We supply door furniture to joiners who restore and fit out period houses.
We need a butt hinge for interior doors, to sell under our own name.

1. Volume is 20,000 hinges a year. It is a premium product: looks and feel come before cost.
2. It is the trade size of 100 mm high and 75 mm wide, opened flat. Each leaf lies flush in a square-cornered recess 100 mm long and 3 mm deep. The shut door stands 3 mm from the jamb.
3. Joiners fix it with countersunk brass wood screws, DIN 7997, 4.5 x 30 mm, with heads 8.3 mm across. No head may stand proud.
4. Doors weigh up to 40 kg, are up to 800 mm wide, and hang on two hinges 1.5 m apart. Recesses are never cut quite alike, so one hinge must be able to bear the whole weight.
5. The door swings 180 degrees, from shut to flat against the wall.
6. One person must be able to take the door off without undoing a wood screw, even after years in place. Frames leave only 2 mm above the door, and some have a moulding over the head that overhangs it when open too. The upper hinge's top edge is 150 mm below the head of the frame.
7. One stock item serves left-hand and right-hand doors.
8. New, the two leaves have no more than 0.5 mm of play in any direction.
9. It lasts 100,000 openings in heated rooms, kitchens and bathrooms. Grease at fitting is acceptable.
10. It looks like old, dark bronze, and scratches or worn edges must not show a white or grey metal. Both ends of the barrel carry an ornament in the period manner. Overall height is at most 135 mm.
11. We have a general metal shop with turning, milling, drilling, sawing, presses and a finishing room. We buy castings, forgings, extrusions, strip, wire, bar, fasteners and plating from outside.

---

## What the door does to the hinge

There are two loads.

- **Weight:** 40 kg is 400 N along the hinge axis, all on one hinge in the worst case.
- **Overhang:** the door's weight acts 400 mm from the hinges, which are 1.5 m apart. That gives 400 x 400 / 1500 = 107 N, taken as 110 N. It pulls the top hinge away from the jamb and presses the bottom one toward it.

The loads are modest. Door removal, the 3 mm gap and the look decide more of the design.

## Getting the door off under a 2 mm gap

A lift-off hinge must rise by the engaged length of its pin, far more than 2 mm, and it is made for one hand only. I therefore use a loose pin. It is drawn upward, and the open door moves away sideways. (Shut, the knuckles would catch in each other's gaps.) With the pin fully out of the barrel, the top of its head stands 92.5 + 9.8 = 102 mm above the hinge, inside the 150 mm available.

| Choice | Taken | Rejected | Why it loses |
|---|---|---|---|
| Door removal | Loose pin | Lift-off | Needs headroom; handed |
| Barrel | Solid, drilled | Curled from 3 mm strip | Bore of only 3 mm, or too wide a door gap |
| Knuckles | Six | Five | Needs two different leaves |
| Pin | Steel with a brass head | Turned in one from brass | Brass would run on brass; about 60% of the bar becomes chips |

## A barrel fixed by the door gap

Two 3 mm leaves and a 3 mm gap make 9 mm. A 9 mm barrel, flush with the backs of the leaves, fills that exactly when the door is shut.

Curling 3 mm strip to 9 mm leaves a 3 mm bore and stretches the outer fibres by about 1.5 / 3 = 50%. A 3 mm pin would survive the shear, but it has about a tenth of the bending stiffness of a 5.4 mm one and would bend easily when driven out. Curling round a 5.5 mm bore makes an 11.5 mm barrel and opens the gap to 5.5 mm.

A solid bead can be bored 5.5 mm and still keep a 1.75 mm wall. The leaf is therefore an extruded flat with a round bead along one edge.

## One leaf for both sides

With six knuckles each leaf has three, and a leaf turned end for end is its own mate. Each leaf's end knuckle is threaded. The lower thread takes a plug and the upper one the pin.

The gaps are milled to 5 mm from the axis, 0.5 mm clear of the other leaf's barrel. Each joint between knuckles is 0.075 mm wide, so end play is 0.15 mm. Four knuckle ends at ±0.015 mm make it 0.09 to 0.21 mm.

The door leaf rests on the jamb leaf's knuckle ends, and the pin carries none of the weight. One ring has an area of π/4 x (9² − 5.5²) = 39.9 mm². On one hand of door three joints bear, at 400 / (3 x 39.9) = 3.3 MPa. On the other hand the leaves change places and two joints bear, at 5 MPa. If tolerances leave only one bearing, it sees 10 MPa.

## Screws in an old door edge

Each leaf has four 5.5 mm holes at 25 mm pitch. The end holes are 21.2 mm from the axis and the middle ones 29.6 mm, so the four screws are spread over two lines of grain. The 90 degree countersink opens to 9.4 mm and leaves a 1 mm land below it. An 8.3 mm head with a 0.3 mm rim sinks (9.4 − 8.3) / 2 − 0.3 = 0.25 mm.

## A pin that comes out after years

The pin is 304 stainless steel, which suits bathrooms and runs well in brass. Its diameter is 5.37 to 5.41 mm in a 5.5 mm H7 bore, a clearance of 0.09 to 0.14 mm. The three bores of a leaf may be 0.04 mm out of line, which still leaves 0.05 mm.

Its head is a brass ball on a collar, gripped by the fingers above a 6 mm neck. The head screws onto an M4 x 0.5 stud, seats on a cone and is secured with thread lock.

Below the collar the pin has 3 mm of M6 x 0.5 thread, which screws into the upper knuckle and keeps the pin down. A plain pin would be held by only about 0.2 N of weight, grease and friction, and one that crept up unnoticed could let a 40 kg door fall. A knurl would need a barrel that can spring; in a solid one its grip would depend on the tolerances. Eight turns of the head free the pin. If the head comes off its stud first, pliers turn the pin by the stud.

The lower ornament matches the head. Had it been fixed to the pin, it would have to come off at every removal, so it is a separate plug in the lowest knuckle. If the pin sticks once its thread is free, the plug unscrews and a 4 mm punch drives the pin up. Its M6 x 0.5 thread has the 5.5 mm bore as its core, so the reamed hole is also the tapping hole. The plug ends 1.5 mm below the pin's tip, and still 1.4 mm when the door has sunk through its end play, so the turning pin cannot loosen it.

## Making 20,000 a year

| Piece | Material | Process | What it asks of the shape |
|---|---|---|---|
| Leaf, 2 | Brass C385, close to C360 | Extruded profile, sawn; two leaves milled together and parted; bored in a jig | One section along the length; gaps cut straight across the edge, in one pass by cutters on ground spacers |
| Pin | Stainless steel 304 | Drawn wire, cut; tip, stud and a swell for the lower thread formed in a header; threads rolled one after the other | Shank at wire size; blanks of 3.68 and 5.68 mm, the threads' pitch diameters |
| Top finial | Brass C360 | Turned, parted off, then faced, drilled and tapped | A neck that a tool can enter; a recess for the thread's run-out |
| Bottom finial | Brass C360 | Turned and threaded in one chucking, parted off | A relief between thread and collar |

Boring from both ends halves the drilling depth to about 50 mm, nine diameters. The brass is tumbled, darkened, rubbed back and lacquered, so a scratch shows brass and no foreign base metal. Bores, threads and knuckle ends stay bare.

The hinge contains no bought fittings. Joiners fix it with eight wood screws.

## Putting it together

1. Screw the bottom finial into the jamb leaf.
2. Mesh the door leaf from the side.
3. Screw the top finial onto the pin with thread lock.
4. Grease the pin and knuckle ends, push the pin in from above and screw it down by hand until its collar seats. The tapered tip draws the bores into line.

## Check against the brief

| Need | Verdict |
|---|---|
| 20,000 a year | Met in the choice of processes; not costed |
| 100 x 75 mm, 3 mm recess, 3 mm gap | Met: 100 mm long, 2 x 37.5 = 75 mm wide, leaves 3 mm thick, gap 9 − 2 x 3 = 3 mm |
| Screw heads not proud | Met: 0.25 mm below the face |
| 400 N on one hinge | Met in the metal: 10 MPa of bearing on a single joint; twist at that knuckle's root, 3 mm off the axis, 400 x 3 / 44 mm³ = 27 MPa, plus shear of 1.5 x 400 / 50 mm² = 12 MPa. Soft C360 yields at about 124 MPa, in shear at about 72 MPa |
| 110 N overhang | Met in the metal: pin shear 110 / 22.6 = 4.9 MPa at one joint; leaf bending at the inner screws 110 x 21.2 / 122 mm³ = 19 MPa; bending at the root of one knuckle, if it takes all, 110 x 5 / 25 mm³ = 22 MPa; with the whole weight on that knuckle too, √(22² + 3 x 39²) = 71 MPa, below the 124 MPa |
| Screws' hold in old wood | To be tested: up to 110 x 37.5 / (2 x 16.3) = 127 N pull on each inner screw |
| 180 degree swing | Met by the hinge: the leaves go 4.6 degrees past parallel and 96 degrees past flat. With the door's face 5 mm from the axis, though, a frame moulding that stands out more than 10 mm stops the door short of the wall. Question to the buyer: do mouldings stand out further? If so, the axis must sit at least half their depth from the door's face, which bares part of the leaves or takes a wider hinge |
| Door off without undoing screws | Met by the layout; freeing a pin and its thread after years is to be tested |
| Either hand | Met, with two bearing joints on one hand and three on the other |
| Play up to 0.5 mm | Met at the barrel: 0.21 mm along the axis; 2 x 0.14 = 0.28 mm across it. Met at a leaf's outer edge with the widest tolerances: the bores guide each leaf over about 75 mm, so tilt adds up to 4 x 0.14 x 37.5 / 75 = 0.28 mm along the axis, which makes 0.21 + 0.28 = 0.49 mm. Joints of 0.15 mm with knuckle ends at ±0.025 mm would reach 0.4 + 0.28 = 0.68 mm. Narrower joints alone could leave as little as 0.22 − 0.2 = 0.02 mm, too tight to mesh and grease, so the knuckle ends are held closer too; free running at the tight end, 0.09 mm, is to be tested |
| 100,000 openings | To be tested |
| Kitchens and bathrooms | Brass and 304 do not rust; the lacquer's hold in steam is to be tested |
| Bronze look, ornaments, 135 mm | Met: brass under the finish wherever it shows, a finial at each end, 119.6 mm high |

Weak spots, of which the first two stay open:

- The pin's thread is only finger-tight. The other leaf's bores drag on the pin, by half a turn at most as the door opens, and back as it shuts. Whether it creeps out over the eight turns belongs to the test of 100,000 openings. The pin must hang head up, so that its weight keeps a loosened one down. Out of its thread it is held no better than a plain pin, and unnoticed it could still let the door fall. Before release the thread needs a lock that a hand can still undo, such as a nylon patch; it isn't in the model yet.
- The knuckle ends are brass on brass without washers, so their wear depends on the grease. If they don't last the 100,000 openings, the joints must be widened to take bearing washers.
- A screw with a 9 mm head and a 0.3 mm rim would stand 0.1 mm proud. The specified screws do not.

design.py (build123d, millimetres) builds the pieces and their assembly, and ends with product, the parts list, where each made piece names the folder of its shop programs. Its other words: bodies: what moves as one, the first standing still; joints: a tree, each at 0 in the pose drawn; holds_by: the pair that keeps a setting, or hand, or load; stops: copies that meet at the end of a range; order: each copy with the way it comes from, and how far; show: about six seconds of the product at work; stands: false if it is held, hung or bolted down; mounted: what a wall, door or bench holds; comes_out: pulls right out; part_of: the larger machine; carries: the load of its use; yearly: how many are made in a year; spec: the ratings, loads, sizes and flows of such a product; tolerances: datums, sizes and fits that matter, by piece.

FILE: design.py
"""Brass loose-pin butt hinge with ball tips, upright and opened flat."""
from math import atan2, degrees, radians, tan

from build123d import *


# Leaf
HEIGHT = 100
LEAF_W = 37.5  # pin axis to outer edge
LEAF_T = 3
BARREL_D = 9
BACK = BARREL_D / 2  # the leaf's back is flush with the barrel
FACE = BACK - LEAF_T
ROOT_R = 0.4  # between barrel and face
EDGE_R = 0.3  # broken edges of leaf and collar
KNUCKLES = 6
PITCH = HEIGHT / KNUCKLES
JOINT_GAP = 0.075  # between two knuckles; the end play is twice this
KNUCKLE_TOL = 0.015  # plus or minus, on each knuckle end
GAP_FLOOR = BARREL_D / 2 + 0.5  # pin axis to the edge that clears the other leaf's knuckles
GAP_W = PITCH + JOINT_GAP
GAPS = [HEIGHT / 2 - (k + 0.5) * PITCH for k in range(1, KNUCKLES, 2)]  # where knuckles 2, 4 and 6 go
BORE_D, BORE_TOL = 5.5, 0.04  # reamed H7, and the zone in which the three bores lie in line
STEM_D, STEM_P = 6, 0.5  # M6 x 0.5 of the bottom finial and the pin, whose core is the bore
TAP_L, MOUTH_D = 7, 6.2  # the end knuckle's thread and its chamfer

# Screw holes, for brass countersunk wood screws DIN 7997 4.5 (90 degree heads, 8.3 across)
HOLE_D = 5.5
SINK_D, SINK_ANGLE = 9.4, 90
HOLE_PITCH = 25
HOLE_NEAR, HOLE_FAR = 21.2, 29.6  # from the pin axis
HOLES = [(x, (i - 1.5) * HOLE_PITCH) for i, x in enumerate((HOLE_NEAR, HOLE_FAR, HOLE_FAR, HOLE_NEAR))]

# Finials, heights from the collar's seat
FINIAL_H = 9.8
COLLAR_D, COLLAR_H = 8.5, 2.4
SHOULDER_ANGLE = 25  # the collar rises to the neck
NECK_R = 0.4
BALL_D, BALL_Z = 8.3, 6.3
CROWN_R, CROWN_BLEND = 7, 3  # the ball's flattened end
STEM_L, STEM_CHAMFER = 6, 0.4  # the bottom finial's stem
RELIEF_D, RELIEF_L = 5.2, 1  # between its thread and the collar
STUD_D, STUD_P = 4, 0.5  # M4 x 0.5 between pin and top finial
SOCKET_L, SEAT_D = 7.2, 4.8  # the top finial's thread, and the mouth of its cone
RECESS_D, RECESS_L = 4.3, 2.2  # clears the run-out of the pin's thread
PILOT_D, PILOT_L, DRILL_POINT = STUD_D - STUD_P, 8, 140  # drilled before tapping

# Pin
PIN_D, PIN_L = BORE_D - 0.1, 92.5  # running fit, length under the collar
PIN_TOL = [-0.03, 0.01]  # straightened h9 wire, which swells a little in the die
STUD_L, RUN_OUT = 6.4, 1.7  # its rolled thread ends and begins so far above the collar's seat
BLANK_D, POINT_L = STUD_D - 0.65 * STUD_P, 0.3  # the stud before rolling, and its chamfer
TIP_L, TIP_ANGLE = 1, 30  # taper that draws the knuckles into line
LOCK_L = 4  # from the collar's seat to the lower end of the M6 x 0.5 thread that keeps the pin down
STEP_ANGLE = 30  # cone from shank to stud, on which the top finial seats

FINISH = "antique bronze"  # the tone of the aged, lacquered brass
DOOR_N = 400  # a 40 kg door, all on one hinge
PULL_N = 110  # the door's overhang, at the top hinge


def leaf_section():
    """The extruded profile: a flat with a round bead."""
    with BuildSketch() as section:
        Circle(BARREL_D / 2)
        with Locations((0, FACE)):
            Rectangle(LEAF_W, LEAF_T, align=Align.MIN)
        fillet(section.vertices().sort_by_distance((BARREL_D / 2, FACE))[0], ROOT_R)
        fillet(section.vertices().group_by(Axis.X)[-1], EDGE_R)
    return section.sketch


def make_leaf():
    """Pin axis on z, origin at half height. Turned end for end it is its own mate; the upper thread takes the pin."""
    with BuildPart() as leaf:
        extrude(leaf_section(), HEIGHT / 2, both=True)
        with Locations(*[(0, 0, z) for z in GAPS]):
            Box(2 * GAP_FLOOR, 2 * BARREL_D, GAP_W, mode=Mode.SUBTRACT)
        with Locations((0, 0, HEIGHT / 2)):
            Hole(BORE_D / 2)
            CounterSinkHole(STEM_D / 2, MOUTH_D / 2, TAP_L, counter_sink_angle=90)
        with Locations(Plane.XZ.offset(-FACE)), Locations(*HOLES):
            CounterSinkHole(HOLE_D / 2, SINK_D / 2, counter_sink_angle=SINK_ANGLE)
    return leaf.part


def finial_section():
    """Half section of collar, neck and ball: x is the radius, y the height."""
    r = COLLAR_D / 2
    with BuildSketch() as section:
        with Locations((0, BALL_Z)):
            Circle(BALL_D / 2)
        with Locations((0, FINIAL_H - CROWN_R)):
            Circle(CROWN_R, mode=Mode.INTERSECT)
        split(bisect_by=Plane.YZ)
        fillet(section.vertices().sort_by(Axis.X)[-1], CROWN_BLEND)
        Polygon((0, 0), (r, 0), (r, COLLAR_H), (0, COLLAR_H + r * tan(radians(SHOULDER_ANGLE))), align=None)
        fillet(section.vertices().sort_by_distance((r / 2, COLLAR_H))[0], NECK_R)
        fillet(section.vertices().sort_by_distance((r, COLLAR_H))[0], EDGE_R)
    return section.sketch


def on_cone(d):
    """Radius and height at which the pin's cone is d across."""
    return d / 2, (SEAT_D - d) / 2 / tan(radians(STEP_ANGLE))


def make_top_finial():
    """The pin's head; origin in the collar's seat."""
    with BuildPart() as finial:
        revolve(Plane.XZ * finial_section())
        with BuildSketch(Plane.XZ):
            r, p = STUD_D / 2, PILOT_D / 2
            Polygon((0, 0), on_cone(SEAT_D), on_cone(RECESS_D), (RECESS_D / 2, RECESS_L), (r, RECESS_L), (r, SOCKET_L),
                    (p, SOCKET_L), (p, PILOT_L), (0, PILOT_L + p / tan(radians(DRILL_POINT / 2))), align=None)
        revolve(mode=Mode.SUBTRACT)
    return finial.part


def make_bottom_finial():
    """The plug that matches the head, and unscrews to let a punch at the pin; origin in the collar's seat."""
    with BuildPart() as finial:
        revolve(Plane.XZ * finial_section())
        with BuildSketch(Plane.XZ):
            r, g = STEM_D / 2, RELIEF_D / 2
            Polygon((0, 0), (0, -STEM_L), (r - STEM_CHAMFER, -STEM_L), (r, STEM_CHAMFER - STEM_L),
                    (r, g - r - RELIEF_L), (g, -RELIEF_L), (g, 0), align=None)
        revolve()
    return finial.part


def pin_outline():
    """Radius and height from the tip to the stud's end, without the two threads."""
    r, b = PIN_D / 2, BLANK_D / 2
    return [(0, -PIN_L), (r - TIP_L * tan(radians(TIP_ANGLE)), -PIN_L), (r, TIP_L - PIN_L), on_cone(PIN_D), on_cone(BLANK_D),
            (b, STUD_L - POINT_L), (b - POINT_L, STUD_L), (0, STUD_L)]


def make_pin():
    """Origin level with the top finial's seat."""
    with BuildPart() as pin:
        with BuildSketch(Plane.XZ):
            Polygon(*pin_outline(), align=None)
            r, b, end = STUD_D / 2, BLANK_D / 2, STUD_L - POINT_L
            Polygon((b, RUN_OUT), (r, RUN_OUT + r - b), (r, end - r + b), (b, end), align=None)
            r, s = STEM_D / 2, PIN_D / 2
            Polygon((s, -LOCK_L), (r, r - s - LOCK_L), (r, s - r - RELIEF_L), (s, -RELIEF_L), align=None)
        revolve()
    return pin.part


def thread(male, d, pitch, start, end):
    return [{"male": male, "d": d, "pitch": pitch, "from": [0, 0, start], "to": [0, 0, end]}]


BOTTOM, MIDDLE, TOP = FINIAL_H, FINIAL_H + HEIGHT / 2, FINIAL_H + HEIGHT
SHUT = 180 + 2 * degrees(atan2(FACE, LEAF_W - EDGE_R))  # the outer edges meet
FOLDED = 2 * degrees(atan2(GAP_FLOOR, BACK))  # each gap's floor meets the other leaf's back
KNUCKLE_ENDS = sorted(z + side * GAP_W / 2 for z in GAPS for side in (-1, 1))[1:]
WALL_MID = (BARREL_D + BORE_D) / 4  # radius at which the knuckles bear on each other

if __name__ == "__main__":
    leaf = make_leaf()
    assembly = Compound(children=[
        Location((0, 0, MIDDLE), (0, 180, 0)) * leaf,  # Leaf-1
        Location((0, 0, MIDDLE)) * leaf,  # Leaf-2
        Location((0, 0, TOP)) * make_pin(),  # Pin-1
        Location((0, 0, TOP)) * make_top_finial(),  # Top finial-1
        Location((0, 0, BOTTOM), (0, 180, 0)) * make_bottom_finial(),  # Bottom finial-1
    ])

product = {
    "name": "Brass loose-pin butt hinge with ball tips",
    "yearly": 20000,
    "pieces": {
        "Leaf": {"folder": "leaf", "material": "brass C360", "finish": FINISH,
                 "threads": thread(False, STEM_D, STEM_P, HEIGHT / 2, HEIGHT / 2 - TAP_L)},
        "Pin": {"folder": "pin", "material": "stainless steel 304", "finish": "stainless steel",
                "threads": thread(True, STUD_D, STUD_P, RUN_OUT, STUD_L) + thread(True, STEM_D, STEM_P, -RELIEF_L, -LOCK_L)},
        "Top finial": {"folder": "top_finial", "material": "brass C360", "finish": FINISH,
                       "threads": thread(False, STUD_D, STUD_P, RECESS_L, SOCKET_L)},
        "Bottom finial": {"folder": "bottom_finial", "material": "brass C360", "finish": FINISH,
                          "threads": thread(True, STEM_D, STEM_P, -RELIEF_L, -STEM_L)},
    },
    "bodies": {"jamb leaf": ["Leaf-1"], "door leaf": ["Leaf-2"], "pin": ["Pin-1", "Top finial-1"], "plug": ["Bottom finial-1"]},
    "joints": [
        # The door leaf is drawn in the middle of its end play; under a door it sinks onto the jamb leaf's knuckles
        {"name": "swing", "type": "hinge", "on": "jamb leaf", "moves": "door leaf", "at": [0, 0, MIDDLE], "axis": [0, 0, -1],
         "range": [-FOLDED, SHUT], "holds_by": "hand"},
        {"name": "unscrew pin", "type": "screw", "on": "door leaf", "moves": "pin", "at": [0, 0, TOP], "axis": [0, 0, 1],
         "pitch": STEM_P, "range": [0, 360 * LOCK_L / STEM_P], "comes_out": True},  # then it is drawn upward
        {"name": "unscrew plug", "type": "screw", "on": "jamb leaf", "moves": "plug", "at": [0, 0, BOTTOM], "axis": [0, 0, -1],
         "pitch": STEM_P, "range": [0, 360 * STEM_L / STEM_P], "comes_out": True},
    ],
    "stops": [
        {"joint": "swing", "at": SHUT, "between": ["Leaf-2", "Leaf-1"]},
        {"joint": "swing", "at": -FOLDED, "between": ["Leaf-2", "Leaf-1"]},
        {"joint": "unscrew pin", "at": 0, "between": ["Top finial-1", "Leaf-2"]},
        {"joint": "unscrew plug", "at": 0, "between": ["Bottom finial-1", "Leaf-1"]},
    ],
    "order": [
        {"put": ["Leaf-1"]},
        {"put": ["Bottom finial-1"], "from": [0, 0, -1], "travel": STEM_L + 2},
        {"put": ["Leaf-2"], "from": [1, 0, 0], "travel": 2 * BARREL_D},
        # The head is screwed on for good, with thread lock; pin and knuckle ends are greased as the pin goes in
        {"group": "headed pin", "steps": [{"put": ["Pin-1"]}, {"put": ["Top finial-1"], "from": [0, 0, 1], "travel": STUD_L + 2}]},
        {"put": ["@headed pin"], "from": [0, 0, 1], "travel": PIN_L + 2},
    ],
    "show": [
        {"move": {"swing": 180}, "seconds": 1.8},
        {"move": {"swing": 0}, "seconds": 1.8},
        {"move": {"unscrew pin": 360 * LOCK_L / STEM_P}, "seconds": 2.4},
        {"move": {"unscrew pin": 0}, "seconds": 2.4},
    ],
    "tolerances": {
        "Leaf": {"general": "ISO 2768-mK",
                 "datums": [[LEAF_W / 2, BACK, 0], [0, 0, PITCH / 2], [0, -WALL_MID, KNUCKLE_ENDS[2]]],
                 "features": [*[{"at": [0, -WALL_MID, z], "place": KNUCKLE_TOL} for z in KNUCKLE_ENDS],
                              *[{"at": [0, 0, z + PITCH], "size": "H7", "position": BORE_TOL} for z in GAPS]]},
        "Pin": {"features": [{"at": [PIN_D / 2, 0, -PIN_L / 2], "size": PIN_TOL}]},
    },
    "carries": [{"on": ["Leaf-2"], "newtons": DOOR_N}],
    "stands": False,
    "mounted": ["Leaf-1"],
    "part_of": "door",
    "spec": {"size": [2 * LEAF_W, BARREL_D, HEIGHT + 2 * FINIAL_H], "grams": 222,
             "loads": [{"on": "Leaf-2", "newtons": PULL_N, "way": [1, 0, 0], "at": [HOLE_FAR, FACE, MIDDLE]}]},
}
